**Background**

Builders of small automation, dispensing and inspection machines need an enclosed ball screw linear stage that they can bolt down, wire and run. They use it flat or upright, alone or as one axis of a cross table, in workshops with dust and light chips. We are a mid-sized motion equipment maker with milling, turning, sawing and assembly in house. Our regular suppliers cover castings, extrusions, sheet metal, mouldings, plating, motors and bearings.

**Goals**

- Stroke 370 mm between the stops.
- Flat: 100 kg at 150 mm/s and 20 kg at 300 mm/s. Upright: 50 kg at 150 mm/s.
- Thrust 1200 N at 100 mm/s and 3900 N at standstill.
- Repeatability 0.05 mm.
- A run into either end at full speed must not damage the stage.
- Dust and chips falling on the stage must stay off the guides and screw.
- Greasing without dismantling, with the load in place.
- Works cost at most 800 euros with motor, at 400 stages a year.

**Constraints**

- At most 1000 mm long with its motor, 210 mm wide and 130 mm high, without the cable. Nothing may reach below the mounting face.
- At most 22 kg.
- Customers may fit their own NEMA 34 motor: 86 mm square, 73 mm pilot, holes on a 69.6 mm square, 14 mm shaft with a 5 mm key.
- Load face: six M8 threads, two rows 136 mm apart, 64 mm pitch.
- The host holds the stage from below with M6 drop-in nuts for slot 8 of the 30 series, in two lines 60 mm apart, at any place along the body.
- The host supplies isolated 80 V DC through its own driver, and fits its own limit sensors to the stage's side.

**Design reasoning**

## What the loads ask of the drive

Upright, 50 kg and a carriage of about 4.4 kg weigh 54.4 × 9.81 = 534 N. Standstill thrust is far higher at 3900 N, and it sizes the screw and its bearings. Top speed and repeatability pull the screw's lead in opposite directions.

| Choice | Option | Result |
|---|---|---|
| Lead | 5 mm | 3600 rpm at 300 mm/s, where a stepper has little torque left |
| | **10 mm** | 1800 rpm; a 1.2° step moves 0.033 mm |
| | 20 mm | a full step is 0.067 mm, over the 0.05 mm allowed |
| Motor place | **in line** | 903 mm overall |
| | folded, with a belt | beside the body 180 + 86 = 266 mm wide, on top 93 + 86 = 179 mm high; both too big |
| Seal | bellows | folded to a fifth, 92 mm at each end; about 1070 mm overall |
| | **steel strip through the table** | no added length |

A 7 N m three-phase stepper gives 2π × 7 × 0.9 / 0.010 = 3960 N at rest. I estimate 1200 N at 100 mm/s, 650 N at 180 and 300 N at 300 on 80 V, still to be tested. The cost aim decides for a rolled C7 screw and an open-loop motor, not a ground screw and a servo.

## Holding a 16 mm screw at 3900 N

The screw's core is 16.6 − 3.4 = 13.2 mm. Over the longest free length, about 556 mm, it buckles at π² × 210 000 × 1490 / 556² = 10 kN even if both ends are taken as pinned. Whip starts near 6000 rpm by estimate, well above 1800.

Two 7201 B angular contact bearings in the motor plate take all the thrust. At 3900 N the static load is 0.26 × 3900 = 1014 N against 3.8 kN, a safety of 3.7. At 1200 N the equivalent load is 0.57 × 1200 = 684 N, so life is (7600/684)³ × 10⁶ turns × 10 mm, or 13 700 km. A 6000 bearing floats in the far plate, so the screw may grow. The jaw coupling is rated at 17 N m against the motor's 7.

## Rails that must be reached from above

Two 15 mm rails stand 110 mm apart, with block centres 120 mm apart along the travel. One rail lies against a milled shoulder. The other has 0.3 mm of freedom and is aligned by the saddle.

The body's top opening is only 78 mm wide, so its shoulders cover the rail screws at x = ±55. A one-piece tube would hide the screws and make the seats hard to mill. I split the body into an open base and two side covers. One cover section serves both sides, turned end for end. A barbed toe slides into a hook on the base, and one M8 and one dowel at each end fix the cover to the end plates.

The screw axis is 48 mm up, which leaves 5 mm under the 86 mm motor.

## Getting the load past the strip

The saddle's neck, 72 mm wide, rises through the opening with 3 mm on each side. The table is two load bars joined by a 10 mm bridge on the neck. Acetal bars lift the strip 13.5 mm, so it clears the bridge by 1 mm, and two more bars lay it down again. Magnetic tapes hold its edges, and felts sweep it.

At a 50 mm radius the 0.15 mm strip bends to 190 000 × 0.075 / 50 = 285 MPa, low for full-hard 301, which yields near 965 MPa. Its fatigue life, bending at every pass, is still to be tested.

With 100 kg, each bar takes 490 N at 32 mm from the neck. That is 15.7 N m on a bridge 92 mm long, less three 5 mm grease lanes: about 12 MPa.

## Stopping before metal meets metal

The saddle meets two polyurethane buffers at each end while the table is still 8 mm from the strip clamp. A pair gives at least 900 N/mm. The stalled motor crushes it 3900/900 = 4.3 mm. A crash with 100 kg at 300 mm/s brings about 12.3 J, of which 4.7 J is in the moving mass and the rest in the rotor. With 1200 N still driving, the crush is 6.7 mm, which leaves 1.3 mm. Beyond that the table's end would pass 0.35 mm above the clamp, and the felt behind it would touch first, 1.5 mm further on. At 6.7 mm the pair pushes back with 6.7 × 900 = 6030 N. The rotor's share of that goes through the screw, nut and bearings; it may pass 3900 N and must be worked out before release.

## What is made, and how

| Piece | Material | Process and what it asks |
|---|---|---|
| Base, side covers | 6063-T6 | extruded: 400 sets use about 250 m of base and 500 m of cover, and slots and screw cores come free; only seats, ends and holes are machined |
| End plates | 6061-T6 | milled; bearing seats bored in one set-up with what must align to them, for the motor plate on a mill that reaches both faces |
| Coupling housing | 6061-T6 | turned from thick tube, flange milled |
| Saddle, table, end caps, strip clamps | 6061-T6 | milled |
| Bearing cap | 6061-T6 | turned disc, drilled |
| Table lid | 6061-T6 | laser cut, countersunk |
| Retainer, spacers | C45 | turned |
| Strip guides | acetal | milled from strip |
| Sealing strip | full-hard 301 | laser cut, edges polished |

The plates, saddle and table need bores and faces all over, so a casting would still go through the mill, and I save its tooling. Motor, coupling, screw with nut, rails, blocks, bearings, buffers and grease fittings are bought.

Where two dowels far apart locate the same two pieces, one sits in a hole and the other in a slot, so their spacing need not be exact.

## Grease and cable

Three nipples stand in the table's left flank. A 15 mm coupler there clears the body by 0.5 mm at any travel. The outer two feed two blocks each through galleries in the saddle; the third feeds the nut through a 4 mm tube. No cable moves with the carriage. Three phase leads and an earth leave the motor through a grommet to an M12 plug rated at 12 A, against 3 A.

## Building it in reach of a tool

1. Screw the rails to the base, slide on the blocks and fit the saddle.
2. Pass the screw in from the far end, with the nut's screws finger-tight.
3. Fit the motor plate with its bearings, then the locknut and the far bearing.
4. Slide in the side covers and fit the far plate.
5. Run the saddle to the far plate, where the nut centres itself. Tighten it through six holes in the plate, then close them with the cap.
6. Fit the tapes, table, strip, end caps, lid and clamps.
7. Clamp the screw's hub, fit the housing, then the motor with its hub already clamped. A sight hole shows the jaws engage.

To change the strip, the payload, clamps, lid and end caps come off.

## Check against the brief

| Target | Verdict |
|---|---|
| Stroke 370 mm | met: 370 mm to first buffer contact; sensor margin comes out of it |
| 1000 × 210 × 130 mm | met without a brake: 903 × 183.5 (over the nipples) × 116 mm; motor 5 mm above the mounting face; the brake motor's length is still to be checked |
| 22 kg | to be weighed: first estimate 17.6 kg, summed piece by piece about 19.3 kg, both without a brake |
| Payloads and speeds | flat: to be tested; upright: missed while there is no brake, and the thrust is still to be tested: 534 N needed, with 650 N estimated at 180 mm/s |
| 3900 N standing | to be tested: 3960 N by calculation leaves little for friction, and a shortfall would call for a stronger motor; screw core and bearings hold it, and the supplier must confirm the nut |
| 1200 N at 100 mm/s | to be tested |
| Repeatability 0.05 mm | to be tested, once a limit for the nut's axial play is fixed with its maker |
| End crash | to be tested; 1.3 mm left by calculation; peak load on the screw, nut and bearings not shown yet |
| Dust and chips | to be tested; the 2 mm gap under the table's sides stays open, and if dust gets in there the table needs lips along them |
| Greasing | met, with a coupler no wider than 15 mm |
| Motor, load and host interfaces, 80 V | met, for motor shafts no longer than 32 mm; a longer one would run into the coupling's spider and needs a housing longer by the difference, so we must ask the buyer for the longest shaft; the brake's supply is still to be agreed with the host |
| 800 euros | not costed; quotes, the brake motor's included, are needed before release; extrusions, rolled screw and open loop serve it |

Weak spots:

- There is no brake. Upright, the load turns the screw back with 534 × 0.010 / 2π × 0.9 = 0.76 N m, so it sinks when current fails. Such users need a brake motor on the same flange. Every stage we sell for upright use must ship with one, its brake closed by springs when current fails; it may add 1000 − 903 = 97 mm at most, needs a lead and a supply of its own and counts toward the 800 euros. Still to be worked out are its make and length, a holding torque well above 0.76 N m, and contacts for its lead, as all four in the M12 plug are taken; the host must agree to the supply. Until then the upright target is missed: the model has a motor without a brake.
- Without an encoder, lost steps go unseen. The host would have to check the position regularly at its home sensor; we have yet to ask for that.
- The gap at the strip clamps can nip a finger, so the host must guard the travel, to which it has not agreed so far. The strip lies only 2.35 mm below the table's underside, so clamps 5 mm thick would stand 2.65 mm in the way of the table's end. They are 2 mm thick, with M3 screws, and stay 0.35 mm below the table.

design.py (build123d, millimetres) builds the pieces and their assembly, and ends with product, the parts list, where each made piece names the folder of its shop programs. Its other words: bodies: what moves as one, the first standing still; joins: how the copies of a body hold; joints: a tree, each at 0 in the pose drawn; stops: copies that meet at the end of a range; couples: gears, screws, belts and cables; cables: drawn only; order: each copy with the way it comes from, and how far; show: about six seconds of the product at work; bends: pressed aside as the other moves; carries: the load of its use; yearly: how many are made in a year; spec: the ratings, loads, sizes and flows of such a product; drives: what moves each axis; tools: tool points with their payload; unit: two parts of one bought reducer or screw. Part 1 of 2:

FILE: design.py
"""Enclosed ball screw linear stage: x across, y along the travel (motor at -y), z up."""
from math import cos, radians, sin, sqrt, tan

from build123d import *


# Metric threads: pitch, tap drill, clearance hole, counterbore
PITCH = {3: 0.5, 4: 0.7, 5: 0.8, 6: 1.0, 8: 1.25}
TAP_DRILL = {3: 2.5, 4: 3.3, 5: 4.2, 6: 5.0, 8: 6.8}
CLEAR = {3: 3.4, 4: 4.5, 5: 5.5, 6: 6.6, 8: 9.0}
COUNTERBORE = {3: 6.0, 5: 10.0, 8: 14.0}
HEAD = {3: 5.5, 4: 7.0, 5: 8.5, 6: 10.0, 8: 13.0}
KEY_FLATS = {3: 2.5, 4: 3.0, 5: 4.0, 6: 5.0, 8: 6.0}
COUNTERSINK, CLAMP_SINK = 9.0, 6.75  # ISO 10642 M4, and M3 in the strip clamps
LEAD_IN = 0.5
EDGE_BREAK = 0.3  # on cut edges that a hand meets
DOWEL_D, DOWEL_L, DOWEL_HOLE, DOWEL_SOCKET, DOWEL_DRILL = 5, 14, 9, 6, 4.8  # m6 pins, captive between two blind H7 holes
DOWEL_SLOT = 6  # of two dowels far apart, one stands in a slot, H7 wide, that points at the other

# The axis
STROKE = 370
TABLE_L, END_GAP = 244, 8  # the gap to a strip clamp is the buffers' braking distance
BODY_W, BODY_H, BODY_L = 180, 93, STROKE + TABLE_L + 2 * END_GAP
AXIS_Z = 48
CARRIAGE_Y = 313
TRAVEL = (TABLE_L / 2 + END_GAP - CARRIAGE_Y, TABLE_L / 2 + END_GAP + STROKE - CARRIAGE_Y)
SIDE = BODY_W / 2
STRIP_Z = BODY_H - 0.5  # the strip lies in a recess, with its edges below the shoulders

# Base and side covers
SEAM_Z, LINE_Z, LINE_DEPTH = 21, 70, 0.6
LOW_SLOT_Z, HIGH_SLOT_Z = 10.5, 82.5
SLOT_MOUTH = 8.2
SLOT_ROOM, SLOT_LIP, SLOT_DEPTH = 16.5, 2.5, 9  # slot 8 of the 30 series, for M6 drop-in hammer nuts, whose necks centre them in the mouth
FOOT_SLOT_X, FOOT_SLOT_LIP = 30, 3  # the same slot
FLOOR_T, RIB_X, RIB_Z, DECK_Z, WALL, COVER_WALL = 4, 19, 13, 15, 3, 2.5
PAD_X, PAD_STOCK, KERB_H = (45, 65.5), 0.5, 3
VOID_X, VOID_Z = (41, 61), (3, 10.5)
TOE_T, BARB_H, TOE_PLAY = 2.5, 1.5, 0.3  # a cover's toe slides in lengthwise, with its barb behind the lip of the base's hook
TOE_Z = SEAM_Z + TOE_PLAY
HOOK_X = (SIDE - SLOT_DEPTH, SIDE - COVER_WALL - TOE_PLAY - WALL, SIDE - COVER_WALL - TOE_PLAY)
HOOK_Z = [TOE_Z + TOE_T + TOE_PLAY + rise for rise in (0, BARB_H, BARB_H + TOE_T)]
OPENING, SHOULDER_T, BOSS_X, BOSS_Z, RECESS_PLAY = 78, 4, (60, 70), (81.5, 77.5), 0.5
LOW_PORT, HIGH_PORT, PORT_THREAD = (67.5, 8.5), (74, 84), 20
BASE_DOWEL, COVER_DOWEL = (76.5, 8.5), (64.5, 86)  # a cover's dowels set its shoulder level with the plates
TAPE_X, TAPE_W, TAPE_T = 46.5, 10, 1.5

# Guides: size 15 profile rail, HGR15 with HGH15CA blocks
RAIL_X, RAIL_W, RAIL_H, RAIL_PITCH, RAIL_END, RAIL_WEB = 55, 15, 15, 60, 20, 9.7
RAIL_HOLES = (BODY_L - 4 * RAIL_END) // RAIL_PITCH + 1
RAIL_L = (RAIL_HOLES - 1) * RAIL_PITCH + 2 * RAIL_END
RAIL_YS = [(k - (RAIL_HOLES - 1) / 2) * RAIL_PITCH for k in range(RAIL_HOLES)]
GUIDE_H, BLOCK_W, BLOCK_L, BLOCK_CAP, BLOCK_LIFT, BLOCK_GRID, BLOCK_THREAD = 28, 34, 39.4, 11, 4.3, 26, 5
BLOCK_Y, BLOCK_PLAY, RETURN_D = 60, 0.04, 4.6
RAIL_BORE, RAIL_CAP_T, RAIL_CAP_FIT = 7.5, 1.1, 0.08
RETURNS = [(x, z) for x in (12.5, -12.5) for z in (9, 15.5)]
RAIL_Z = AXIS_Z - GUIDE_H
FREE_RAIL_PLAY = 0.3  # the second rail is aligned by the saddle, not by its kerb
BLOCKS = [(sx * RAIL_X, sy * BLOCK_Y) for sx in (1, -1) for sy in (1, -1)]
BLOCK_SCREWS = [(x + sx * BLOCK_GRID / 2, y + sy * BLOCK_GRID / 2) for x, y in BLOCKS for sx in (1, -1) for sy in (1, -1)]

# End plates and strip clamps
PLATE_T, PLATE_CORNER, NOTCH_DEPTH, NOTCH_W = 22, 1.5, 8, 18
CLAMP_L, CLAMP_T, CLAMP_XS, CLAMP_THREAD = 118, 2, (-38, 0, 38), 8  # thin enough to stay below the table's underside
CLAMP_BEVEL = 1.5  # no square edge faces the table
# A pair of buffers gives 900 N a mm or more: 12.3 J from full speed, with 1200 N still driving, crush it 6.7 mm, the stalled motor 4.3 mm
BUFFER_D, BUFFER_L, BUFFER_AT, BUFFER_STUD, BUFFER_THREAD = 25, 30, (RAIL_X, 61), 10, 12
PILOT_D, PILOT_DEPTH = 86, 2

# Screw bearings: a 7201 B pair at the motor (C 7.6 kN, C0 3.8 kN: 13700 km at 1200 N, static safety 3.7 at 3900 N), a floating 6000 at the far end
FIXED_BORE, FIXED_D, FIXED_W, FIXED_SHOULDER, SHOULDER_D = 12, 32, 10, 3, 27
FLOAT_BORE, FLOAT_D, FLOAT_W, FLOAT_INSET, FLOAT_FIT = 10, 26, 8, 4, 0.01
RETAINER_D, RETAINER_T, RETAINER_GAP, RETAINER_PCD, RETAINER_THREAD = 48, 6, 0.5, 40, 11.5
RETAINER_CUP = FIXED_SHOULDER + 2 * FIXED_W + PILOT_DEPTH - PLATE_T - RETAINER_GAP
SPACER_D, SPACER_L, SPACER_BORE = 17, 8, 12.05
LOCKNUT_D, LOCKNUT_L, LOCKNUT_FLATS, LOCKNUT_SET_Z, LOCKNUT_PAD = 24, 14, 19, 9, 1.5
CAP_D, CAP_T, CAP_PCD, CAP_THREAD, CAP_PLAY, CLIP_GROOVE = 50, 4, 38, 10, 0.2, 9.6
CAP_HOLES = [(CAP_PCD / 2 * cos(radians(a)), CAP_PCD / 2 * sin(radians(a))) for a in (70, 110, 250, 290)]
SLIP = 0.06  # a pilot's play
BEARING_Y = -FIXED_SHOULDER - 2 * FIXED_W
LOCKNUT_Y = BEARING_Y - SPACER_L
FLOAT_Y = BODY_L + FLOAT_INSET

# Coupling housing
HOUSING_L, HOUSING_D, COLLAR_L, FLANGE_T, FLANGE_CORNER = 103, 82, 3, 20, 6
HOUSING_BORE, FOOT_T, FOOT_BORE, HOUSING_PCD, HOUSING_THREAD, SIGHT_D = 69, 10, 49, 59, 12, 10
HOUSING_Y = -PLATE_T + PILOT_DEPTH
MOTOR_Y = HOUSING_Y - HOUSING_L

# Motor: NEMA 34 flange
MOTOR_W, MOTOR_L, FRONT_BELL, REAR_BELL, EAR_T, EAR_CORNER = 86, 128, 18, 18, 8, 5
MOTOR_GRID, MOTOR_PILOT, MOTOR_PILOT_H, MOTOR_RECESS = 69.6, 73, 1.6, 2.5
HOLLOW_AT, HOLLOW_R, HOLLOW_EDGE, TIE_GRID, REAR_HOLE = 27, 9, 4, (46, 78), 16
SHAFT_D, SHAFT_L, STACK_L = 14, 32, MOTOR_L - FRONT_BELL - REAR_BELL
POLES, STATOR_BORE, YOKE_D, POLE_W, COIL_END, ROTOR_TEETH, AIR_GAP = 12, 52, 72, 6, 5, 50, 0.15
MOTOR_BEARING, MOTOR_BEARING_ZS, LEAD_Z = (15, 35, 11), (-14, -123), -117.5
BELL_FLOOR, EARTH_R, EARTH_ANGLE, EARTH_THREAD, LUG_T, LUG_L, LUG_BARREL, LOCK_WASHER_T = 7, 28.5, 105, 5, 0.8, 10, 3.4, 0.4
EARTH = Rot(0, 0, EARTH_ANGLE) * Pos(EARTH_R, 0, BELL_FLOOR)
GROMMET_WAIST, GROMMET_RIMS, GROMMET_GRIP = (4, 14, 7), (1, 1.5), 0.2

# Jaw coupling and DIN 6885 keys (width, depth in the shaft)
HUB_D, HUB_L, SPIDER_T, JAW_ANGLE, JAW_ROOT, CLAMP_OFFSET, CLAMP_Z, CLAMP_SEAT, SLIT = 40, 26, 14, 36, 9, 13.5, 7, 6, 1.5
JAW_LEAD_IN, HUB_LEAD_IN = 1, 0.3
MOTOR_KEY, SCREW_KEY, KEY_L = (5, 3), (3, 1.8), 20
MOTOR_HUB_Y = MOTOR_Y + SHAFT_L - HUB_L
SCREW_HUB_Y = MOTOR_HUB_Y + 2 * HUB_L + SPIDER_T
SIGHT_Z = HOUSING_Y - MOTOR_HUB_Y - HUB_L - 3

# Ball screw 16 x 10 with a DIN 69051 form B nut
SCREW_D, LEAD, STARTS, GROOVE_R, BALL_CIRCLE, DRIVE_D = 16, 10, 2, 1.7, 16.6, 10
NUT_D, NUT_L, NUT_FLANGE_D, NUT_FLATS, NUT_FLANGE_T, NUT_PCD, NUT_THREAD = 28, 57, 48, 40, 10, 38, 12
WIPER, WIPER_FIT = (22, 4), 0.04
NUT_HOLES = [(NUT_PCD / 2 * cos(radians(a)), NUT_PCD / 2 * sin(radians(a))) for a in (-45, 0, 45, 135, 180, 225)]
DRIVER_D = 6  # holes in the far plate, under its cap, through which the nut's screws are tightened
OIL_ANGLE, OIL_THREAD = 157.5, 7
OIL_PORT = Rot(0, 0, OIL_ANGLE) * Plane(origin=(NUT_FLANGE_D / 2 - 0.5, 0, -NUT_FLANGE_T / 2), x_dir=(0, -1, 0), z_dir=(1, 0, 0)).location
SCREW_START, SCREW_END = SCREW_HUB_Y - HUB_L, FLOAT_Y + FLOAT_W + 3.5
LOCK_THREAD = (SCREW_HUB_Y, LOCKNUT_Y + 2)  # its step is the hub's shoulder

# Table, end caps and lid
TABLE_W, TABLE_T, TABLE_Z, END_CAP_L = 166, 21, 95, 30
LID_W, LID_T, LID_PLAY, LID_SCREW = 122, 4, 0.4, (27, 105)
END_CAP_H = TABLE_T - 0.3  # the load rests on the table's bars, clear of the caps and the lid
LID_Z = END_CAP_H - LID_T
LID_REBATE = TABLE_T - LID_Z + 0.2  # the lid lies on the caps alone
LOAD_GRID, LOAD_THREAD = (136, 64), 13
FLAG_ZS, FLAG_THREAD = (4.5, 17.5), 6
CAP_SCREW, CAP_SCREW_SINK, CAP_SCREW_THREAD = (68, 11), 8, 15.5
CAP_DOWEL = (77, 6)
MIDDLE_L = TABLE_L - 2 * END_CAP_L
CHANNEL_W, BRIDGE_T, POCKET_R, CAP_LIP, TABLE_SCREW_SINK = 110, 10, 6.5, 1.5, 5.5
TABLE_SCREWS = [(side * x, y) for side in (1, -1) for x, y in ((16, -36), (29, 0), (16, 36))]
TABLE_DOWELS = [(side * 29, -17) for side in (1, -1)]  # off centre, so the table goes on one way only

# Saddle, with z from the screw's axis
SADDLE_L = TABLE_L + 2 * END_GAP - 2 * BUFFER_L
SADDLE_W, WING_T, SPINE_W, SPINE_H, END_WALL, NECK_L, NECK_H = 146, 12, 72, 26, 15, 88, TABLE_Z - AXIS_Z
NUT_BOSS_W, NUT_BOSS_L, NUT_BOSS_H = 52, 50, 22
NUT_SEAT = NUT_D + 0.5  # the nut centres itself on the screw before its flange is tightened
TUNNEL_W, TUNNEL_H, WINDOW_L, TUNNEL_R, SADDLE_THREAD = 44, 12, 56, 9, 13

# Greasing: three nipples in the table's left flank. Each outer one feeds two blocks through a gallery across the saddle, the third the nut through a tube
GALLERY_Y, GALLERY_Z, GALLERY_RIB, PLUG_THREAD = 35, 19, 14, 10
NUT_FEED_Y, NUT_FEED_Z, NIPPLE_Z, FITTING_THREAD = 17, 33, 6, 6
FEED_X, FEED_D, BLOCK_PORT_D = -29, 2.5, 0.8
FEED_YS = (-GALLERY_Y, NUT_FEED_Y, GALLERY_Y)
LANE_L = TABLE_W / 2 + FEED_X + FEED_D / 2
SEAL_BORE, SEAL_CORD, SEAL_SEAT_D, SEAL_SEAT_H = 2.5, 1.5, 5.6, 1.15
TUBE_D, TUBE_BEND, ELBOW_Z, ELBOW_L, ELBOW_SOCKET = 4, 14, 7, 13, 9
RIB_YS = (GALLERY_Y - GALLERY_RIB / 2, GALLERY_Y + GALLERY_RIB / 2)
WING_POCKETS = [(END_WALL - SADDLE_L / 2, -RIB_YS[1]), (-RIB_YS[0], RIB_YS[0]), (RIB_YS[1], SADDLE_L / 2 - END_WALL)]
BLOCK_PORTS = [(sx * RAIL_X, sy * GALLERY_Y) for sx in (1, -1) for sy in (1, -1)]

# Sealing strip and its guides
STRIP_W = 106
STRIP_T, STRIP_RISE, STRIP_R, STRIP_ANGLE = 0.15, 13.5, 50, 17.5
STRIP_TUCK, STRIP_TAKE_UP = 2, 4  # its ends lie under the clamps; slots at the far end take up the slack
GUIDE_L, GUIDE_W, GUIDE_T, GUIDE_R, GUIDE_SCREW_X, GUIDE_SINK, GUIDE_THREAD = 96, 14, 6, 3, 36, 4, 6.5
LIFTER_Y, PRESSER_Y, PRESSER_GAP = 53, 111.5, 0.6  # the tapes draw the strip down through the last gap
WIPER_T, WIPER_H, WIPER_PRESS = 2, 7, 0.1  # a felt between each cap's lip and its guide sweeps the strip
LEDGE_Z = STRIP_Z + STRIP_RISE - GUIDE_T - TABLE_Z
CEILING_Z = STRIP_Z + STRIP_T + PRESSER_GAP + GUIDE_T - TABLE_Z
LIFT_OFF = PRESSER_Y - GUIDE_W / 2 + GUIDE_R + sqrt(PRESSER_GAP * (2 * (STRIP_R - GUIDE_R) - PRESSER_GAP))
RAMP_FOOT = LIFT_OFF - (STRIP_R + STRIP_T) * tan(radians(STRIP_ANGLE / 2))
RAMP_TOP = RAMP_FOOT - STRIP_RISE / tan(radians(STRIP_ANGLE))

# Motor cable
WIRE_D, WIRE_PITCH, SLEEVE_D, PLUG_D, PLUG_L = 1.8, 2.6, 7.5, 20, 62
LEAD_Y = MOTOR_Y + LEAD_Z
SLEEVE_START, PLUG_AT = (-58, LEAD_Y, 53), (-170, LEAD_Y, PLUG_D / 2)

UP = (Align.CENTER, Align.CENTER, Align.MIN)
DOWN = (Align.CENTER, Align.CENTER, Align.MAX)


def both_sides(x, z):
    return [(x, z), (-x, z)]


def diagonal(pcd):
    """Four places on a circle, at 45 degrees."""
    return [(pcd / 2 * cos(radians(a)), pcd / 2 * sin(radians(a))) for a in (45, 135, 225, 315)]


def facing_back(y):
    """The plane at y that looks along -y; its second axis is up."""
    return Plane(origin=(0, y, 0), x_dir=(1, 0, 0), z_dir=(0, -1, 0))


def facing_ahead(y):
    """The plane at y that looks along +y; its second axis is up."""
    return Plane(origin=(0, y, 0), x_dir=(-1, 0, 0), z_dir=(0, 1, 0))


def facing_left(x):
    """The plane at x that looks along -x; its first axis is -y, its second up."""
    return Plane(origin=(x, 0, 0), x_dir=(0, -1, 0), z_dir=(-1, 0, 0))


def facing_down(z):
    return Plane(origin=(0, 0, z), x_dir=(1, 0, 0), z_dir=(0, 0, -1))


def drill_depth(size, thread):
    return thread + 3 * PITCH[size]


def blind(d, depth):
    Cylinder(d / 2, depth, align=DOWN, mode=Mode.SUBTRACT)


def tapped(size, thread):
    """A blind thread, with the drilled hole below it."""
    blind(TAP_DRILL[size], drill_depth(size, thread))
    blind(size, thread)


def seat(d, depth):
    """A bore with a lead-in chamfer."""
    blind(d, depth)
    Cone(d / 2, d / 2 + LEAD_IN, LEAD_IN, align=DOWN, mode=Mode.SUBTRACT)


def dowel_hole(depth=DOWEL_HOLE):
    blind(DOWEL_DRILL, depth + 2)
    seat(DOWEL_D, depth)


def slot_outline(margin):
    with BuildSketch() as sketch:
        SlotOverall(DOWEL_SLOT + 2 * margin, DOWEL_D + 2 * margin)
    return sketch.sketch


def dowel_slot(plane, at):
    """A socket with a lead-in, which leaves its dowel free along the plane's first axis."""
    place = plane * Pos(*at)
    extrude(place * slot_outline(0), -DOWEL_SOCKET, mode=Mode.SUBTRACT)
    extrude(place * slot_outline(LEAD_IN), -2 * LEAD_IN, taper=45, mode=Mode.SUBTRACT)


def outline(corners):
    """A face from (x, y) or (x, y, radius) corners."""
    with BuildSketch() as sketch:
        Polygon(*[c[:2] for c in corners], align=None)
        for radius in sorted({c[2] for c in corners if len(c) > 2}):
            spots = [Vector(c[:2]) for c in corners if c[2:] == (radius,)]
            fillet([v for v in sketch.vertices() if any((Vector(v) - s).length < 1e-6 for s in spots)], radius)
    return sketch.sketch


def turned(corners):
    """Revolves (radius, z) corners about z."""
    revolve(Plane.XZ * outline(corners), Axis.Z)


def side_slot(z):
    """The corners of a T-slot in the right side, going up."""
    mouth, room, lip, floor = SLOT_MOUTH / 2, SLOT_ROOM / 2, SIDE - SLOT_LIP, SIDE - SLOT_DEPTH
    low = [(SIDE, -mouth, 0.5), (lip, -mouth, 0.5), (lip, -room, 0.5), (floor, -room, 0.5)]
    return [(x, z + dz, r) for x, dz, r in low] + [(x, z - dz, r) for x, dz, r in reversed(low)]


def base_section():
    """The base as it is extruded, with stock on the rail seats."""
    mouth, room = SLOT_MOUTH / 2, SLOT_ROOM / 2
    slot = [(-mouth, 0), (-mouth, FOOT_SLOT_LIP), (-room, FOOT_SLOT_LIP), (-room, SLOT_DEPTH)]
    kerb, web = RAIL_X + RAIL_W / 2 - PAD_STOCK, SIDE - SLOT_DEPTH - WALL
    half = [*[(FOOT_SLOT_X + dx, z, 0.5) for dx, z in slot], *[(FOOT_SLOT_X - dx, z, 0.5) for dx, z in reversed(slot)],
            (SIDE, 0, 1.5), *side_slot(LOW_SLOT_Z), (SIDE, SEAM_Z, LINE_DEPTH),
            (HOOK_X[0], SEAM_Z, 0.5), (HOOK_X[0], HOOK_Z[1], 0.5), (HOOK_X[1], HOOK_Z[1], 0.5), (HOOK_X[1], HOOK_Z[0], 0.5),
            (HOOK_X[2], HOOK_Z[0], 0.5), (HOOK_X[2], HOOK_Z[2], 1), (web, HOOK_Z[2], 1),
            (web, DECK_Z, 2), (PAD_X[1], DECK_Z, 2), (PAD_X[1], RAIL_Z + KERB_H, 0.5), (kerb, RAIL_Z + KERB_H),
            (kerb, RAIL_Z + PAD_STOCK), (PAD_X[0], RAIL_Z + PAD_STOCK, 0.5), (PAD_X[0], RIB_Z, 2), (RIB_X, RIB_Z, 2), (RIB_X, FLOOR_T, 2)]
    with BuildSketch() as section:
        add(outline(half + [(-c[0], *c[1:]) for c in reversed(half)]))
        with Locations(both_sides(sum(VOID_X) / 2, sum(VOID_Z) / 2)):
            RectangleRounded(VOID_X[1] - VOID_X[0], VOID_Z[1] - VOID_Z[0], 2, mode=Mode.SUBTRACT)
        with Locations(both_sides(*LOW_PORT)):
            Circle(TAP_DRILL[8] / 2, mode=Mode.SUBTRACT)
    return section.sketch


def make_base():
    with BuildPart() as base:
        extrude(Plane.XZ * base_section(), BODY_L / 2, both=True)
        for side, play in ((1, 0), (-1, FREE_RAIL_PLAY)):
            width = RAIL_X + RAIL_W / 2 + play - PAD_X[0]
            with Locations((side * (PAD_X[0] + width / 2), 0, RAIL_Z)):
                Box(width, BODY_L, KERB_H, align=UP, mode=Mode.SUBTRACT)
        with Locations([(side * RAIL_X, y, RAIL_Z) for side in (1, -1) for y in RAIL_YS]):
            blind(4, RAIL_Z - VOID_Z[1])
        for end in (facing_back(-BODY_L / 2), facing_ahead(BODY_L / 2)):
            with Locations(end), Locations(both_sides(*LOW_PORT)):
                blind(8, PORT_THREAD)
            with Locations(end), Locations(both_sides(*BASE_DOWEL)):
                seat(DOWEL_D, DOWEL_HOLE)
    return base.part


def cover_section():
    """The right side cover: shoulder with the strip's recess and the tape's groove, boss for screw and dowel, T-slot, wall, and toe with its barb."""
    barb, inside, under = (HOOK_X[0] + TOE_PLAY, HOOK_X[1] - TOE_PLAY), SIDE - COVER_WALL, BODY_H - SHOULDER_T
    web, sill, instep = SIDE - SLOT_DEPTH - WALL, HIGH_SLOT_Z - SLOT_ROOM / 2 - WALL, TOE_Z + TOE_T
    recess, tape = STRIP_W / 2 + RECESS_PLAY, (TAPE_X + TAPE_W / 2 + 0.2, TAPE_X - TAPE_W / 2 - 0.2)
    corners = [(barb[0], TOE_Z, 0.5), (SIDE, TOE_Z, LINE_DEPTH),
               (SIDE, LINE_Z - LINE_DEPTH), (SIDE - LINE_DEPTH, LINE_Z), (SIDE, LINE_Z + LINE_DEPTH),
               *side_slot(HIGH_SLOT_Z), (SIDE, BODY_H, 1.5), (recess + BODY_H - STRIP_Z, BODY_H), (recess, STRIP_Z),
               (tape[0], STRIP_Z), (tape[0], STRIP_Z - TAPE_T), (tape[1], STRIP_Z - TAPE_T), (tape[1], STRIP_Z),
               (OPENING / 2, STRIP_Z, 1.5), (OPENING / 2, under, 1), (BOSS_X[0], under, 2), (BOSS_X[0], BOSS_Z[0], 2), (BOSS_X[1], BOSS_Z[1], 5), (web, BOSS_Z[1], 1.5),
               (web, sill, 2), (inside, sill, 2), (inside, instep, 0.5), (barb[1], instep, 0.5), (barb[1], instep + BARB_H, 0.5), (barb[0], instep + BARB_H, 0.5)]
    with BuildSketch() as section:
        add(outline(corners))
        with Locations(HIGH_PORT):
            Circle(TAP_DRILL[8] / 2, mode=Mode.SUBTRACT)
    return section.sketch


def make_side_cover():
    with BuildPart() as cover:
        extrude(Plane.XZ * cover_section(), BODY_L / 2, both=True)
        for end, side in ((facing_back(-BODY_L / 2), 1), (facing_ahead(BODY_L / 2), -1)):
            with Locations(end), Locations((side * HIGH_PORT[0], HIGH_PORT[1])):
                blind(8, PORT_THREAD)
            with Locations(end), Locations((side * COVER_DOWEL[0], COVER_DOWEL[1])):
                seat(DOWEL_D, DOWEL_HOLE)
    return cover.part


def end_plate(datum):
    """What both end plates share. The face against the body is y = 0, the outer one y = -PLATE_T; datum is the sign of x on the datum rail's side."""
    outer, inner = facing_back(-PLATE_T), facing_ahead(0)
    with BuildPart() as plate:
        with BuildSketch(Plane.XZ):
            RectangleRounded(BODY_W, BODY_H, PLATE_CORNER, align=(Align.CENTER, Align.MIN))
        extrude(amount=PLATE_T)
        # Counterbores for the four M8 screws; the upper two are open to the top
        with BuildSketch(outer):
            with Locations(both_sides(HIGH_PORT[0], BODY_H)):
                SlotCenterToCenter(2 * (BODY_H - HIGH_PORT[1]), NOTCH_W, rotation=90)
            with Locations(both_sides(*LOW_PORT)):
                Circle(COUNTERBORE[8] / 2)
        extrude(amount=-NOTCH_DEPTH, mode=Mode.SUBTRACT)
        chamfer(plate.faces().sort_by(Axis.Y)[0].edges(), LEAD_IN)
        chamfer(plate.faces().sort_by(Axis.Y)[-1].edges(), EDGE_BREAK)
        with Locations(outer), Locations(both_sides(*HIGH_PORT) + both_sides(*LOW_PORT)):
            blind(CLEAR[8], PLATE_T)
        # The base's dowel beside the datum rail locates the plate; the other, in a slot, only levels it
        with Locations(inner), Locations((-datum * BASE_DOWEL[0], BASE_DOWEL[1]), *both_sides(*COVER_DOWEL)):
            dowel_hole(DOWEL_SOCKET)
        dowel_slot(inner, (datum * BASE_DOWEL[0], BASE_DOWEL[1]))
        with Locations(inner), Locations(both_sides(*BUFFER_AT)):
            tapped(6, BUFFER_THREAD)
        # The strip and its clamp lie in a recess, level with the covers' own
        # The broken edges of the recess, and of the open counterbores in the top face, are drawn square
        with Locations((0, -PLATE_T / 2, STRIP_Z)):
            Box(CLAMP_L + RECESS_PLAY, PLATE_T, CLAMP_T, align=UP, mode=Mode.SUBTRACT)
        with Locations([(x, -PLATE_T / 2, STRIP_Z) for x in CLAMP_XS]):
            tapped(3, CLAMP_THREAD)
    return plate.part


def make_motor_plate():
    with BuildPart() as plate:
        add(end_plate(1))
        with Locations(facing_back(-PLATE_T)), Locations((0, AXIS_Z)):
            seat(PILOT_D, PILOT_DEPTH)
        with Locations(facing_back(HOUSING_Y)), Locations((0, AXIS_Z)):
            seat(FIXED_D, PLATE_T - PILOT_DEPTH - FIXED_SHOULDER)
            blind(SHOULDER_D, PLATE_T)
            with Locations(diagonal(RETAINER_PCD)):
                tapped(4, RETAINER_THREAD)
            with Locations(diagonal(HOUSING_PCD)):
                tapped(5, HOUSING_THREAD)
            with Locations((0, -HOUSING_PCD / 2)):
                dowel_hole()
    return plate.part


def make_far_plate():
    with BuildPart() as plate:
        add(end_plate(-1))
        with Locations(facing_back(-PLATE_T)), Locations((0, AXIS_Z)):
            seat(CAP_D, CAP_T)
        with Locations(facing_ahead(0)), Locations((0, AXIS_Z)):
            seat(FLOAT_D, PLATE_T)
        with Locations(facing_back(CAP_T - PLATE_T)), Locations((0, AXIS_Z)):
            with Locations(CAP_HOLES):
                tapped(4, CAP_THREAD)
            with Locations(NUT_HOLES):
                blind(DRIVER_D, PLATE_T)
    return plate.part


def make_bearing_cap():
    r = (CAP_D - CAP_PLAY) / 2
    with BuildPart() as cap:
        turned([(0, 0), (r - LEAD_IN, 0), (r, LEAD_IN), (r, CAP_T - LEAD_IN), (r - LEAD_IN, CAP_T), (0, CAP_T)])
        with Locations((0, 0, CAP_T)), Locations(CAP_HOLES):
            CounterSinkHole(CLEAR[4] / 2, COUNTERSINK / 2, counter_sink_angle=90)
    return cap.part


def make_retainer():
    """A cup whose floor, z = 0, presses the outer rings on their shoulder; its rim stays RETAINER_GAP clear of the plate."""
    bore, cup, rim = SHOULDER_D / 2, (FIXED_D + SLIP) / 2, RETAINER_D / 2
    with BuildPart() as retainer:
        turned([(bore, 0), (cup, 0), (cup, 0.3 - RETAINER_CUP), (cup + 0.3, -RETAINER_CUP), (rim - LEAD_IN, -RETAINER_CUP),
                (rim, LEAD_IN - RETAINER_CUP), (rim, RETAINER_T - LEAD_IN), (rim - LEAD_IN, RETAINER_T), (bore, RETAINER_T)])
        with Locations((0, 0, RETAINER_T)), Locations(diagonal(RETAINER_PCD)):
            blind(CLEAR[4], RETAINER_T + RETAINER_CUP)
    return retainer.part


def make_spacer():
    with BuildPart() as spacer:
        Cylinder(SPACER_D / 2, SPACER_L, align=UP)
        Hole(SPACER_BORE / 2)
        chamfer(spacer.edges().filter_by(GeomType.CIRCLE), 0.3)
    return spacer.part


def make_housing():
    """The foot, with its pilot, is z = 0; the motor's face is z = HOUSING_L."""
    pilot, neck = (PILOT_D - SLIP) / 2, HOUSING_L - FLANGE_T
    with BuildPart() as housing:
        turned([(0, 0), (pilot - LEAD_IN, 0), (pilot, LEAD_IN), (pilot, COLLAR_L - EDGE_BREAK), (pilot - EDGE_BREAK, COLLAR_L),
                (HOUSING_D / 2, COLLAR_L), (HOUSING_D / 2, neck), (0, neck)])
        with BuildSketch(Plane.XY.offset(neck)):
            RectangleRounded(MOTOR_W, MOTOR_W, FLANGE_CORNER)
        extrude(amount=FLANGE_T)
        chamfer([edge for face in housing.faces().filter_by(Axis.Z).sort_by(Axis.Z)[-2:] for edge in face.outer_wire().edges()], EDGE_BREAK)
        with Locations((0, 0, HOUSING_L)):
            seat(MOTOR_PILOT + SLIP, MOTOR_RECESS)  # NEMA 34 pilot
            blind(HOUSING_BORE, HOUSING_L - FOOT_T)
            blind(FOOT_BORE, HOUSING_L)
            with GridLocations(MOTOR_GRID, MOTOR_GRID, 2, 2):
                blind(6, FLANGE_T)
        with Locations((0, 0, FOOT_T)), Locations(diagonal(HOUSING_PCD)):
            blind(CLEAR[5], FOOT_T)
        with Locations(facing_down(0)), Locations((0, HOUSING_PCD / 2)):
            dowel_hole(DOWEL_SOCKET)
        # A sight hole, through which the coupling's jaws are seen to go home
        with Locations(facing_left(-HOUSING_D / 2)), Locations((0, SIGHT_Z)):
            seat(SIGHT_D, HOUSING_D / 2)
    return housing.part


def make_saddle():
    """The origin lies on the screw's axis, level with the tops of the blocks. The nut's flange faces the far plate."""
    face = SADDLE_L / 2
    with BuildPart() as saddle:
        Box(SADDLE_W, SADDLE_L, SPINE_H, align=UP)
        # A wing on each side of the spine; the end walls meet the buffers, and two ribs hold the grease galleries
        with BuildSketch(Plane.XY.offset(WING_T)), GridLocations(SPINE_W + SADDLE_W, 0, 2, 1):
            for start, end in WING_POCKETS:
                with Locations((0, (start + end) / 2)):
                    RectangleRounded(SADDLE_W, end - start, TUNNEL_R)
        extrude(amount=SPINE_H, mode=Mode.SUBTRACT)
        Box(SPINE_W, NECK_L, NECK_H, align=UP)
        with Locations((0, face - NUT_BOSS_L / 2, 0)):
            Box(NUT_BOSS_W, NUT_BOSS_L, NUT_BOSS_H, align=DOWN)
        # The land between the blocks; those of the datum rail lie against it
        with Locations((FREE_RAIL_PLAY / 2, 0, 0)):
            Box(2 * RAIL_X - BLOCK_W - FREE_RAIL_PLAY, SADDLE_L, KERB_H, align=DOWN)
        with BuildSketch(Plane.XY.offset(-KERB_H)), Locations((0, face - NUT_BOSS_L)):
            RectangleRounded(TUNNEL_W, SADDLE_L, TUNNEL_R, align=(Align.CENTER, Align.MAX))
        extrude(amount=KERB_H + TUNNEL_H, mode=Mode.SUBTRACT)
        with BuildSketch():
            RectangleRounded(TUNNEL_W, WINDOW_L, TUNNEL_R)
        extrude(amount=NECK_H, mode=Mode.SUBTRACT)
        with Locations(facing_ahead(face)):
            seat(NUT_SEAT, NUT_BOSS_L + 1)
            with Locations(NUT_HOLES):
                tapped(5, NUT_THREAD)
        with Locations((0, 0, WING_T)), Locations(BLOCK_SCREWS):
            blind(CLEAR[4], WING_T)
        with Locations((0, 0, NECK_H)):
            with Locations(TABLE_SCREWS):
                tapped(5, SADDLE_THREAD)
            with Locations(TABLE_DOWELS):
                dowel_hole()
        # Grease comes down from the table: into two galleries, plugged at both ends, that open over the blocks, and out to the nut's tube
        with Locations([Plane(origin=(side * SADDLE_W / 2, y, GALLERY_Z), z_dir=(side, 0, 0)) for side in (1, -1) for y in (GALLERY_Y, -GALLERY_Y)]):
            blind(TAP_DRILL[8], SADDLE_W / 2)
            blind(8, PLUG_THREAD)
        with Locations(facing_down(0)), Locations(BLOCK_PORTS):
            blind(FEED_D, GALLERY_Z)
        with Locations(facing_left(-SPINE_W / 2)), Locations((-NUT_FEED_Y, NUT_FEED_Z)):
            tapped(6, FITTING_THREAD)
        for y, z in zip(FEED_YS, (GALLERY_Z, NUT_FEED_Z, GALLERY_Z)):
            with Locations((FEED_X, y, NECK_H)):
                blind(SEAL_SEAT_D, SEAL_SEAT_H)
                blind(FEED_D, NECK_H - z)
    return saddle.part


def make_table():
    """Two bars that carry the load, joined by the bridge that the strip passes over."""
    with BuildPart() as table:
        Box(TABLE_W, MIDDLE_L, TABLE_T, align=UP)
        with Locations((0, 0, TABLE_T)):
            Box(LID_W + LID_PLAY, MIDDLE_L, LID_REBATE, align=DOWN, mode=Mode.SUBTRACT)
        levels = table.edges().group_by(Axis.Z)
        chamfer(levels[0] + levels[-1], EDGE_BREAK)
        with Locations((0, 0, TABLE_T)):
            Box(CHANNEL_W, MIDDLE_L, TABLE_T - BRIDGE_T, align=DOWN, mode=Mode.SUBTRACT)
            with GridLocations(*LOAD_GRID, 2, 3):
                tapped(8, LOAD_THREAD)
        # A ledge for each lifting guide, and beyond it an opening for the strip
        for start, floor in ((LIFTER_Y - GUIDE_W / 2, LEDGE_Z), (LIFTER_Y + GUIDE_W / 2, 0)):
            with BuildSketch(Plane.XY.offset(floor)), GridLocations(0, 2 * start + MIDDLE_L / 2, 1, 2):
                RectangleRounded(CHANNEL_W, MIDDLE_L / 2, POCKET_R)
            extrude(amount=TABLE_T, mode=Mode.SUBTRACT)
        with Locations((0, 0, LEDGE_Z)), GridLocations(2 * GUIDE_SCREW_X, 2 * LIFTER_Y, 2, 2):
            blind(3, LEDGE_Z)
        with Locations((0, 0, BRIDGE_T)), Locations(TABLE_SCREWS):
            blind(COUNTERBORE[5], TABLE_SCREW_SINK)
            blind(CLEAR[5], BRIDGE_T)
        # One dowel locates the table on the saddle; the other, in a slot, only squares it
        hole, slot = ((x, -y) for x, y in TABLE_DOWELS)
        with Locations(facing_down(0)), Locations(hole):
            dowel_hole(DOWEL_SOCKET)
        dowel_slot(facing_down(0), slot)
        with Locations(facing_back(-MIDDLE_L / 2), facing_ahead(MIDDLE_L / 2)):
            with Locations(both_sides(*CAP_SCREW)):
                tapped(8, CAP_SCREW_THREAD)
            with Locations(both_sides(*CAP_DOWEL)):
                seat(DOWEL_D, DOWEL_HOLE)
        # A lane from each grease nipple to the saddle's neck
        with Locations(facing_left(-TABLE_W / 2)), Locations([(-y, NIPPLE_Z) for y in FEED_YS]):
            blind(TAP_DRILL[6], LANE_L)
            blind(6, FITTING_THREAD + 1)
            with Locations((0, 0, -LANE_L)):
                Cone(0, TAP_DRILL[6] / 2, 0.3 * TAP_DRILL[6], align=DOWN, mode=Mode.SUBTRACT)
        with Locations([(FEED_X, y, NIPPLE_Z) for y in FEED_YS]):
            blind(FEED_D, NIPPLE_Z)
        # Threads for a sensor flag
        with Locations([Plane(origin=(TABLE_W / 2, 0, z), z_dir=(1, 0, 0)) for z in FLAG_ZS]):
            tapped(3, FLAG_THREAD)
    return table.part


def make_end_cap():
    """The face against the table is y = 0, the outer one y = -END_CAP_L."""
    with BuildPart() as cap:
        Box(TABLE_W, END_CAP_L, END_CAP_H, align=(Align.CENTER, Align.MAX, Align.MIN))
        with Locations((0, -END_CAP_L / 2, LID_Z)):
            Box(LID_W + LID_PLAY, END_CAP_L, LID_T, align=UP, mode=Mode.SUBTRACT)
        with BuildSketch():
            RectangleRounded(CHANNEL_W, 2 * (END_CAP_L - CAP_LIP), POCKET_R)
        extrude(amount=CEILING_Z, mode=Mode.SUBTRACT)
        with Locations(facing_back(-END_CAP_L)), Locations(both_sides(*CAP_SCREW)):
            blind(COUNTERBORE[8], CAP_SCREW_SINK)
            blind(CLEAR[8], END_CAP_L)
        # One dowel locates the cap; the other, in a slot, only levels it
        with Locations(facing_ahead(0)), Locations((-CAP_DOWEL[0], CAP_DOWEL[1])):
            dowel_hole(DOWEL_SOCKET)
        dowel_slot(facing_ahead(0), CAP_DOWEL)
        with Locations((0, 0, LID_Z)), Locations(both_sides(LID_SCREW[0], MIDDLE_L / 2 - LID_SCREW[1])):
            blind(4, LID_Z)
        with Locations(facing_down(CEILING_Z)), Locations(both_sides(GUIDE_SCREW_X, PRESSER_Y - MIDDLE_L / 2)):
            tapped(3, GUIDE_THREAD)
    return cap.part


def make_lid():
    with BuildPart() as lid:
        Box(LID_W, TABLE_L, LID_T, align=UP)
        with Locations((0, 0, LID_T)), GridLocations(2 * LID_SCREW[0], 2 * LID_SCREW[1], 2, 2):
            CounterSinkHole(CLEAR[4] / 2, COUNTERSINK / 2, counter_sink_angle=90)
    return lid.part


def make_strip_guide():
    with BuildPart() as guide:
        Box(GUIDE_L, GUIDE_W, GUIDE_T, align=UP)
        fillet(guide.edges().filter_by(Axis.X).group_by(Axis.Z)[-1], GUIDE_R)
        with Locations((0, 0, GUIDE_T)), Locations(both_sides(GUIDE_SCREW_X, 0)):
            CounterBoreHole(CLEAR[3] / 2, COUNTERBORE[3] / 2, GUIDE_SINK)
    return guide.part


def make_strip():
    """As it lies: flat on the shoulders, and lifted over the table's bridge."""
    def face(lift, foot_r, top_r):
        shift = lift * tan(radians(STRIP_ANGLE / 2))
        ramp = [(RAMP_FOOT + shift, lift, foot_r), (RAMP_TOP + shift, STRIP_RISE + lift, top_r)]
        return [(STRIP_TUCK - PLATE_T, lift), *[(CARRIAGE_Y - y, z, r) for y, z, r in ramp], *[(CARRIAGE_Y + y, z, r) for y, z, r in reversed(ramp)], (BODY_L + PLATE_T - STRIP_TUCK, lift)]

    with BuildPart() as strip:
        with BuildSketch(Plane.YZ):
            with BuildLine():
                faces = face(0, STRIP_R + STRIP_T, STRIP_R), face(STRIP_T, STRIP_R, STRIP_R + STRIP_T)
                for corners in faces:
                    FilletPolyline([c[:2] for c in corners], radius=[c[2] for c in corners[1:-1]])
                for end in (0, -1):
                    Line(faces[0][end], faces[1][end])
            make_face()
        extrude(amount=STRIP_W / 2, both=True)
        with BuildSketch():
            with Locations([(x, -PLATE_T / 2) for x in CLAMP_XS]):
                Circle(CLEAR[3] / 2)
            with Locations([(x, BODY_L + PLATE_T / 2) for x in CLAMP_XS]):
                SlotCenterToCenter(STRIP_TAKE_UP, CLEAR[3], rotation=90)
        extrude(amount=STRIP_T, mode=Mode.SUBTRACT)
    return strip.part


def make_strip_clamp():
    """The bevel, at +y, faces the table."""
    edge = PLATE_T / 2
    with BuildPart() as clamp:
        Box(CLAMP_L, PLATE_T, CLAMP_T, align=UP)
        chamfer(clamp.faces().sort_by(Axis.Z)[-1].edges(), LEAD_IN)
        with BuildSketch(Plane.YZ):
            Polygon((edge, CLAMP_T - CLAMP_BEVEL), (edge, CLAMP_T), (edge - CLAMP_BEVEL, CLAMP_T), align=None)
        extrude(amount=CLAMP_L / 2, both=True, mode=Mode.SUBTRACT)
        with Locations([(x, 0, CLAMP_T) for x in CLAMP_XS]):
            CounterSinkHole(CLEAR[3] / 2, CLAMP_SINK / 2, counter_sink_angle=90)
    return clamp.part


# Bought: guides

def rail_section(play=0.0):
    w = RAIL_W / 2
    half = [(w - 0.7, 0), (w, 0.7), (w, 4), (w - 2, 6), (w - 2, 8.5), (w, 10.5), (w, RAIL_H - 1.5), (w - 1.5, RAIL_H)]
    with BuildSketch() as section:
        Polygon(*half, *[(-x, z) for x, z in reversed(half)], align=None)
        if play:
            offset(amount=play, kind=Kind.INTERSECTION)
    return section.sketch


def make_rail():
    with BuildPart() as rail:
        extrude(Plane.XZ * rail_section(), RAIL_L / 2, both=True)
        with Locations([(0, y, RAIL_H) for y in RAIL_YS]):
            CounterBoreHole(CLEAR[4] / 2, RAIL_BORE / 2, RAIL_H - RAIL_WEB)
    return rail.part


def make_rail_cap():
    with BuildPart() as cap:
        Cylinder((RAIL_BORE + RAIL_CAP_FIT) / 2, RAIL_CAP_T, align=DOWN)
        chamfer(cap.edges().sort_by(Axis.Z)[0], 0.3)
    return cap.part


def block_slice(length, inset):
    with BuildPart() as block:
        with Locations((0, 0, BLOCK_LIFT)):
            Box(BLOCK_W - 2 * inset, length, GUIDE_H - BLOCK_LIFT - inset, align=UP)
        chamfer(block.edges().filter_by(Axis.Y), 1)
        extrude(Plane.XZ * rail_section(BLOCK_PLAY), length, both=True, mode=Mode.SUBTRACT)
    return block.part


def make_block():
    with BuildPart() as block:
        add(block_slice(BLOCK_L, 0))
        with Locations((0, 0, GUIDE_H)), GridLocations(BLOCK_GRID, BLOCK_GRID, 2, 2):
            tapped(4, BLOCK_THREAD)
        with Locations(facing_ahead(BLOCK_L / 2)), Locations(RETURNS):
            blind(RETURN_D, BLOCK_L)
    return block.part


def make_block_returns():
    """Both end caps with their seals, joined by the four ball return tubes; the cap at +y has its top grease port opened."""
    with BuildPart() as returns:
        with GridLocations(0, BLOCK_L + BLOCK_CAP, 1, 2):
            add(block_slice(BLOCK_CAP, 0.5))
        with Locations(facing_ahead(0)), Locations(RETURNS):
            Cylinder(RETURN_D / 2, BLOCK_L)
        # The port meters the grease into a channel round the rail's head, which reaches the ball rows
        with Locations((0, BLOCK_Y - GALLERY_Y, GUIDE_H - 0.1)):
            Cylinder(SEAL_SEAT_D / 2 + 1.5, 1, align=DOWN)
        with Locations((0, BLOCK_Y - GALLERY_Y, GUIDE_H)):
            blind(SEAL_SEAT_D, SEAL_SEAT_H)
            blind(BLOCK_PORT_D, GUIDE_H - RAIL_H)
        with Locations((0, BLOCK_Y - GALLERY_Y, RAIL_H + 1)):
            Box(RAIL_W + 2, 1.5, RAIL_H / 2, align=DOWN, mode=Mode.SUBTRACT)
    return returns.part


# Bought: grease fittings

def make_nipple():
    """DIN 71412 A, M6. Its ball and spring are left out"""
    with BuildPart() as nipple:
        turned([(1, -5.5), (2.5, -5.5), (3, -5), (3, 3), (2.4, 4), (2.4, 5.5), (3.25, 7), (3.25, 8), (2, 10.5), (1, 10.5)])
        with BuildSketch():
            RegularPolygon(3.5, 6, major_radius=False)
            Circle(2.5, mode=Mode.SUBTRACT)
        extrude(amount=3)
    return nipple.part


def make_elbow():
    """An M6 stud along -z, and a swivelling socket for the tube along +x."""
    with BuildPart() as elbow:
        turned([(0, -5), (2.5, -5), (3, -4.5), (3, 1), (3.8, 1), (3.8, ELBOW_Z + 4.5, 2), (0, ELBOW_Z + 4.5)])
        with BuildSketch():
            RegularPolygon(4, 6, major_radius=False)
        extrude(amount=2.5)
        with Locations(Plane(origin=(ELBOW_L, 0, ELBOW_Z), z_dir=(1, 0, 0))):
            Cylinder(3.5, ELBOW_L, align=DOWN)
            blind(TUBE_D, ELBOW_SOCKET)
            blind(2, ELBOW_L)
        with Locations((0, 0, ELBOW_Z + 1.5)):
            blind(FEED_D, ELBOW_Z + 7)
    return elbow.part


def make_seal():
    with BuildPart() as ring:
        Torus((SEAL_BORE + SEAL_CORD) / 2, SEAL_CORD / 2)
    return ring.part


# Bought: ball screw, bearings and coupling

def make_key(key):
    with BuildPart() as part:
        with BuildSketch(Plane(origin=(0, 0, 0), x_dir=(0, 0, 1), z_dir=(0, -1, 0))):
            SlotOverall(KEY_L, key[0])
        extrude(amount=key[0])
    return part.part


def make_ball_screw():
    """Along z, with z = 0 at the motor plate's inner face. The ends come machined."""
    drive, journal, far, crest = DRIVE_D / 2, FIXED_BORE / 2, (FLOAT_BORE + FLOAT_FIT) / 2, SCREW_D / 2
    shoulder, clip = SPACER_L - FIXED_SHOULDER, FLOAT_Y + FLOAT_W
    with BuildPart() as screw:
        turned([(0, SCREW_START), (drive - LEAD_IN, SCREW_START), (drive, SCREW_START + LEAD_IN), (drive, LOCK_THREAD[0]),
                (journal - LEAD_IN, LOCK_THREAD[0]), (journal, LOCK_THREAD[0] + LEAD_IN), (journal, shoulder), (crest, shoulder),
                (crest, FLOAT_Y - 2), (far + 2, FLOAT_Y - 1), (far + 2, FLOAT_Y), (far, FLOAT_Y), (far, clip), (CLIP_GROOVE / 2, clip), (CLIP_GROOVE / 2, clip + 1.1), (far, clip + 1.1),
                (far, SCREW_END - LEAD_IN), (far - LEAD_IN, SCREW_END), (0, SCREW_END)])
        with BuildPart(mode=Mode.PRIVATE) as groove:
            with BuildSketch(Plane.XZ), Locations((BALL_CIRCLE / 2, 0)):
                Circle(GROOVE_R)
            sweep(path=Edge.make_helix(LEAD, LEAD, BALL_CIRCLE / 2), is_frenet=True)
        with Locations([(0, 0, z) for z in range(LEAD, BODY_L - LEAD, LEAD)]), PolarLocations(0, STARTS, 20):
            add(groove.part, mode=Mode.SUBTRACT)
        with Locations(Location((0, drive - SCREW_KEY[1], SCREW_START + HUB_L / 2), (0, 0, 180))):
            add(make_key(SCREW_KEY), mode=Mode.SUBTRACT)
    return screw.part


def make_ball_nut():
    """z = 0 is the flange's face against the saddle."""
    with BuildPart() as nut:
        Cylinder(NUT_FLANGE_D / 2, NUT_FLANGE_T, align=DOWN)
        Box(NUT_FLANGE_D, NUT_FLATS, NUT_FLANGE_T, align=DOWN, mode=Mode.INTERSECT)
        Cylinder(NUT_D / 2, NUT_L - NUT_FLANGE_T, align=UP)
        chamfer(nut.edges().sort_by(Axis.Z)[-1], LEAD_IN)
        Hole(SCREW_D / 2 + 0.04)
        with Locations(Plane.XY.offset(NUT_L - NUT_FLANGE_T), facing_down(-NUT_FLANGE_T)):
            blind(*WIPER)
        with Locations(NUT_HOLES):
            blind(CLEAR[5], NUT_FLANGE_T)
        with Locations(OIL_PORT):
            Box(9, NUT_FLANGE_T + 2, 2, align=UP, mode=Mode.SUBTRACT)
            blind(6, OIL_THREAD)
            blind(2, NUT_FLANGE_D / 2 - 2)
    return nut.part


def make_ring(bore, d, width):
    with BuildPart() as ring:
        Cylinder(d / 2, width, align=UP)
        Hole(bore / 2)
    return ring.part


def make_inner_ring(bore, d, width):
    """Inner ring with its balls and cage."""
    pitch, ball = (bore + d) / 4, 0.15 * (d - bore)
    with BuildPart() as ring:
        add(make_ring(bore, bore + 0.32 * (d - bore), width))
        with Locations((0, 0, width / 2)), PolarLocations(pitch, 10):
            Sphere(ball, rotation=(0, 90, 0))
        with Locations((0, 0, width / 2 - 1)):
            add(make_ring(2 * pitch - 1, 2 * pitch + 1, 2))
    return ring.part


def make_outer_ring(bore, d, width):
    pitch, ball = (bore + d) / 4, 0.15 * (d - bore)
    with BuildPart() as ring:
        add(make_ring(d - 0.32 * (d - bore), d, width))
        chamfer(ring.edges().filter_by(GeomType.CIRCLE).group_by(SortBy.RADIUS)[-1], 0.3)
        with Locations((0, 0, width / 2)):
            Torus(pitch, ball + 0.02, mode=Mode.SUBTRACT)
    return ring.part


def make_circlip():
    """DIN 471, for a 10 mm shaft."""
    with BuildPart() as clip:
        with BuildSketch():
            with Locations((0, -0.3)):
                Circle(6.3)
            with Locations(both_sides(2, 6.2)):
                Circle(1.7)
                Circle(0.75, mode=Mode.SUBTRACT)
            Circle(CLIP_GROOVE / 2, mode=Mode.SUBTRACT)
            Rectangle(1, 9, align=(Align.CENTER, Align.MIN), mode=Mode.SUBTRACT)
        extrude(amount=1)
    return clip.part


def make_locknut():
    """Square; the set screw in one corner presses a brass pad on the thread."""
    r = LOCKNUT_D / 2
    with BuildPart() as nut:
        turned([(0, 0), (SPACER_D / 2, 0), (SPACER_D / 2, 3), (r, 4), (r, LOCKNUT_L - 1), (r - 1, LOCKNUT_L), (0, LOCKNUT_L)])
        Box(LOCKNUT_FLATS, LOCKNUT_FLATS, LOCKNUT_L, rotation=(0, 0, 45), align=UP, mode=Mode.INTERSECT)
        Hole(FIXED_BORE / 2)
        with Locations(facing_ahead(r)), Locations((0, LOCKNUT_SET_Z)):
            blind(4, r)
    return nut.part


def make_locknut_pad():
    with BuildPart() as pad:
        Cylinder(TAP_DRILL[4] / 2 - 0.05, LOCKNUT_PAD, align=UP)
    return pad.part


def sectors(count, first, angle, bore, d):
    with BuildSketch() as sketch:
        with PolarLocations(0, count, first):
            Polygon((0, 0), (d, -d * tan(radians(angle / 2))), (d, d * tan(radians(angle / 2))), align=None)
        Circle(d / 2, mode=Mode.INTERSECT)
        Circle(bore / 2, mode=Mode.SUBTRACT)
    return sketch.sketch

def make_hub(bore, key):
    """Three jaws with lead-ins, a keyway, and a slit that one M5 screw draws shut."""
    with BuildPart() as hub:
        Cylinder(HUB_D / 2, HUB_L, align=UP)
        chamfer(hub.edges().sort_by(Axis.Z)[0], LEAD_IN)
        extrude(Plane.XY.offset(HUB_L) * sectors(3, 30, JAW_ANGLE, 2 * JAW_ROOT, HUB_D), SPIDER_T - 1, dir=(0, 0, 1))
        chamfer(hub.edges().group_by(Axis.Z)[-1].filter_by(GeomType.LINE), JAW_LEAD_IN)
        Cylinder(bore / 2, HUB_L, align=UP, mode=Mode.SUBTRACT)
        Cone(bore / 2 + HUB_LEAD_IN, bore / 2, HUB_LEAD_IN, align=UP, mode=Mode.SUBTRACT)
        Box(key[0], bore / 2 + key[0] - key[1] + 0.2, HUB_L, align=(Align.CENTER, Align.MAX, Align.MIN), mode=Mode.SUBTRACT)
        Box(SLIT, HUB_D, 2 * CLAMP_Z, align=(Align.CENTER, Align.MIN, Align.MIN), mode=Mode.SUBTRACT)
        with Locations((0, 0, 2 * CLAMP_Z)):
            Box(HUB_D, HUB_D, SLIT, align=(Align.CENTER, Align.MIN, Align.MIN), mode=Mode.SUBTRACT)
        with Locations(Plane(origin=(-HUB_D / 2, CLAMP_OFFSET, CLAMP_Z), z_dir=(-1, 0, 0))):
            blind(HEAD[5] + 0.5, HUB_D / 2 - CLAMP_SEAT)
            blind(CLEAR[5], HUB_D / 2)
            blind(5, HUB_D)
    return hub.part


def make_spider():
    with BuildPart() as spider:
        with BuildSketch():
            add(sectors(6, 0, 60 - JAW_ANGLE, JAW_ROOT, HUB_D - 1))
            Circle(JAW_ROOT - 0.2)
            Circle(JAW_ROOT / 2, mode=Mode.SUBTRACT)
        extrude(amount=SPIDER_T)
        ends = spider.faces().filter_by(Axis.Z).edges()
        chamfer(ends.filter_by(GeomType.LINE), JAW_LEAD_IN)
    return spider.part


# Bought: the stepper motor. z = 0 is its mounting face, and the shaft points to +z.

def motor_section():
    w, h = MOTOR_W / 2, HOLLOW_AT
    corner = [(w, h, HOLLOW_EDGE), (h, h, HOLLOW_R), (h, w, HOLLOW_EDGE)]
    corners = []
    for _ in range(4):
        corners += corner
        corner = [(-y, x, r) for x, y, r in corner]
    return outline(corners)


def bell_room(depth):
    """The room for the coil ends, round the bearing's hub."""
    add(make_ring(MOTOR_BEARING[1] + 6, YOKE_D + 2, depth), mode=Mode.SUBTRACT)


def make_front_bell():
    with BuildPart() as bell:
        extrude(motor_section(), FRONT_BELL, dir=(0, 0, -1))
        with BuildSketch():
            RectangleRounded(MOTOR_W, MOTOR_W, EAR_CORNER)
        extrude(amount=-EAR_T)
        Cylinder(MOTOR_PILOT / 2, MOTOR_PILOT_H, align=UP)
        Hole(MOTOR_BEARING[0] / 2 + 1)
        with Locations((0, 0, -FRONT_BELL)):
            bell_room(COIL_END + 3)
        with Locations(facing_down(-FRONT_BELL)):
            blind(MOTOR_BEARING[1], FRONT_BELL + MOTOR_BEARING_ZS[0] + MOTOR_BEARING[2])
        with GridLocations(MOTOR_GRID, MOTOR_GRID, 2, 2):
            blind(CLEAR[6], EAR_T)
        with GridLocations(*TIE_GRID, 2, 2):
            blind(9, 3)
            blind(4.2, FRONT_BELL)
    return bell.part


def make_stator():
    with BuildPart() as stator:
        with BuildSketch():
            add(motor_section())
            Circle(YOKE_D / 2, mode=Mode.SUBTRACT)
            with PolarLocations((STATOR_BORE + YOKE_D) / 4, POLES):
                Rectangle((YOKE_D - STATOR_BORE) / 2 + 1, POLE_W)
            add(sectors(POLES, 0, 25, STATOR_BORE, STATOR_BORE + 3))
            Circle(STATOR_BORE / 2, mode=Mode.SUBTRACT)
            with GridLocations(*TIE_GRID, 2, 2):
                Circle(2.1, mode=Mode.SUBTRACT)
        extrude(amount=STACK_L)
    return stator.part


def make_winding():
    """A coil on each pole, linked at the rear."""
    with BuildPart() as winding:
        with BuildPart(mode=Mode.PRIVATE) as coil:
            with BuildSketch(Plane.YZ.offset(STATOR_BORE / 2 + 2)):
                RectangleRounded(POLE_W + 8, STACK_L + 2 * COIL_END, COIL_END)
                Rectangle(POLE_W, STACK_L, mode=Mode.SUBTRACT)
            extrude(amount=7)
        with PolarLocations(0, POLES):
            add(coil.part)
        with Locations((0, 0, -STACK_L / 2 - 3)):
            add(make_ring(YOKE_D - 6, YOKE_D - 3, 1.5))
    return winding.part


def make_rear_bell():
    """z = 0 is the motor's rear face."""
    with BuildPart() as bell:
        extrude(motor_section(), REAR_BELL, dir=(0, 0, 1))
        chamfer(bell.faces().sort_by(Axis.Z)[0].edges(), 0.8)
        with Locations(facing_down(0)):
            seat(REAR_HOLE, REAR_BELL)
        with Locations((0, 0, BELL_FLOOR)):
            bell_room(REAR_BELL)
        with Locations((0, 0, REAR_BELL)):
            blind(MOTOR_BEARING[1], REAR_BELL - MOTOR_L - MOTOR_BEARING_ZS[1] + 1)
            with GridLocations(*TIE_GRID, 2, 2):
                blind(4, REAR_BELL)
        # The grommet's window, with room for its inner rim, and the earth lug's thread
        wall, width, height = GROMMET_WAIST
        with Locations(facing_left(-MOTOR_W / 2)), Locations((0, MOTOR_L + LEAD_Z)):
            Box(width, height, wall, align=DOWN, mode=Mode.SUBTRACT)
            with Locations((0, 0, -wall)):
                Box(width + 2, height + 2, wall, align=DOWN, mode=Mode.SUBTRACT)
        with Locations(EARTH):
            blind(3, EARTH_THREAD)
    return bell.part


def make_grommet():
    """z = 0 is the motor's flank. A rim on each side of the wall holds it, and each lead is gripped in a hole of its own."""
    wall, width, height = GROMMET_WAIST
    with BuildPart() as grommet:
        Box(width, height, wall, align=DOWN)
        Box(width + 2, height + 2, GROMMET_RIMS[0], align=UP)
        with Locations((0, 0, -wall)):
            Box(width + 2, height + 2, GROMMET_RIMS[1], align=DOWN)
        with GridLocations(WIRE_PITCH, 0, 4, 1):
            Hole((WIRE_D - GROMMET_GRIP) / 2)
    return grommet.part


def make_earth_lug():
    """An M3 ring terminal; the crimp barrel points along +y."""
    with BuildPart() as lug:
        with BuildSketch():
            Circle(3)
            Rectangle(2, LUG_L, align=(Align.CENTER, Align.MIN))
            Circle(1.6, mode=Mode.SUBTRACT)
        extrude(amount=LUG_T)
        with Locations(facing_ahead(LUG_L)), Locations((0, LUG_BARREL / 2 + 0.1)):
            Cylinder(LUG_BARREL / 2, 6, align=DOWN)
            blind(WIRE_D, 6)
    return lug.part


def make_lead_board():
    with BuildPart() as board:
        extrude(sectors(1, 180, 70, MOTOR_BEARING[1] + 7, YOKE_D + 1), 2.6, dir=(0, 0, 1))
    return board.part


def make_tie_screw():
    with BuildPart() as screw:
        turned([(0, 0), (3.5, 0), (3.5, -2.6), (2, -2.6), (2, 3 - MOTOR_L), (1.5, 2.5 - MOTOR_L), (0, 2.5 - MOTOR_L)])
    return screw.part
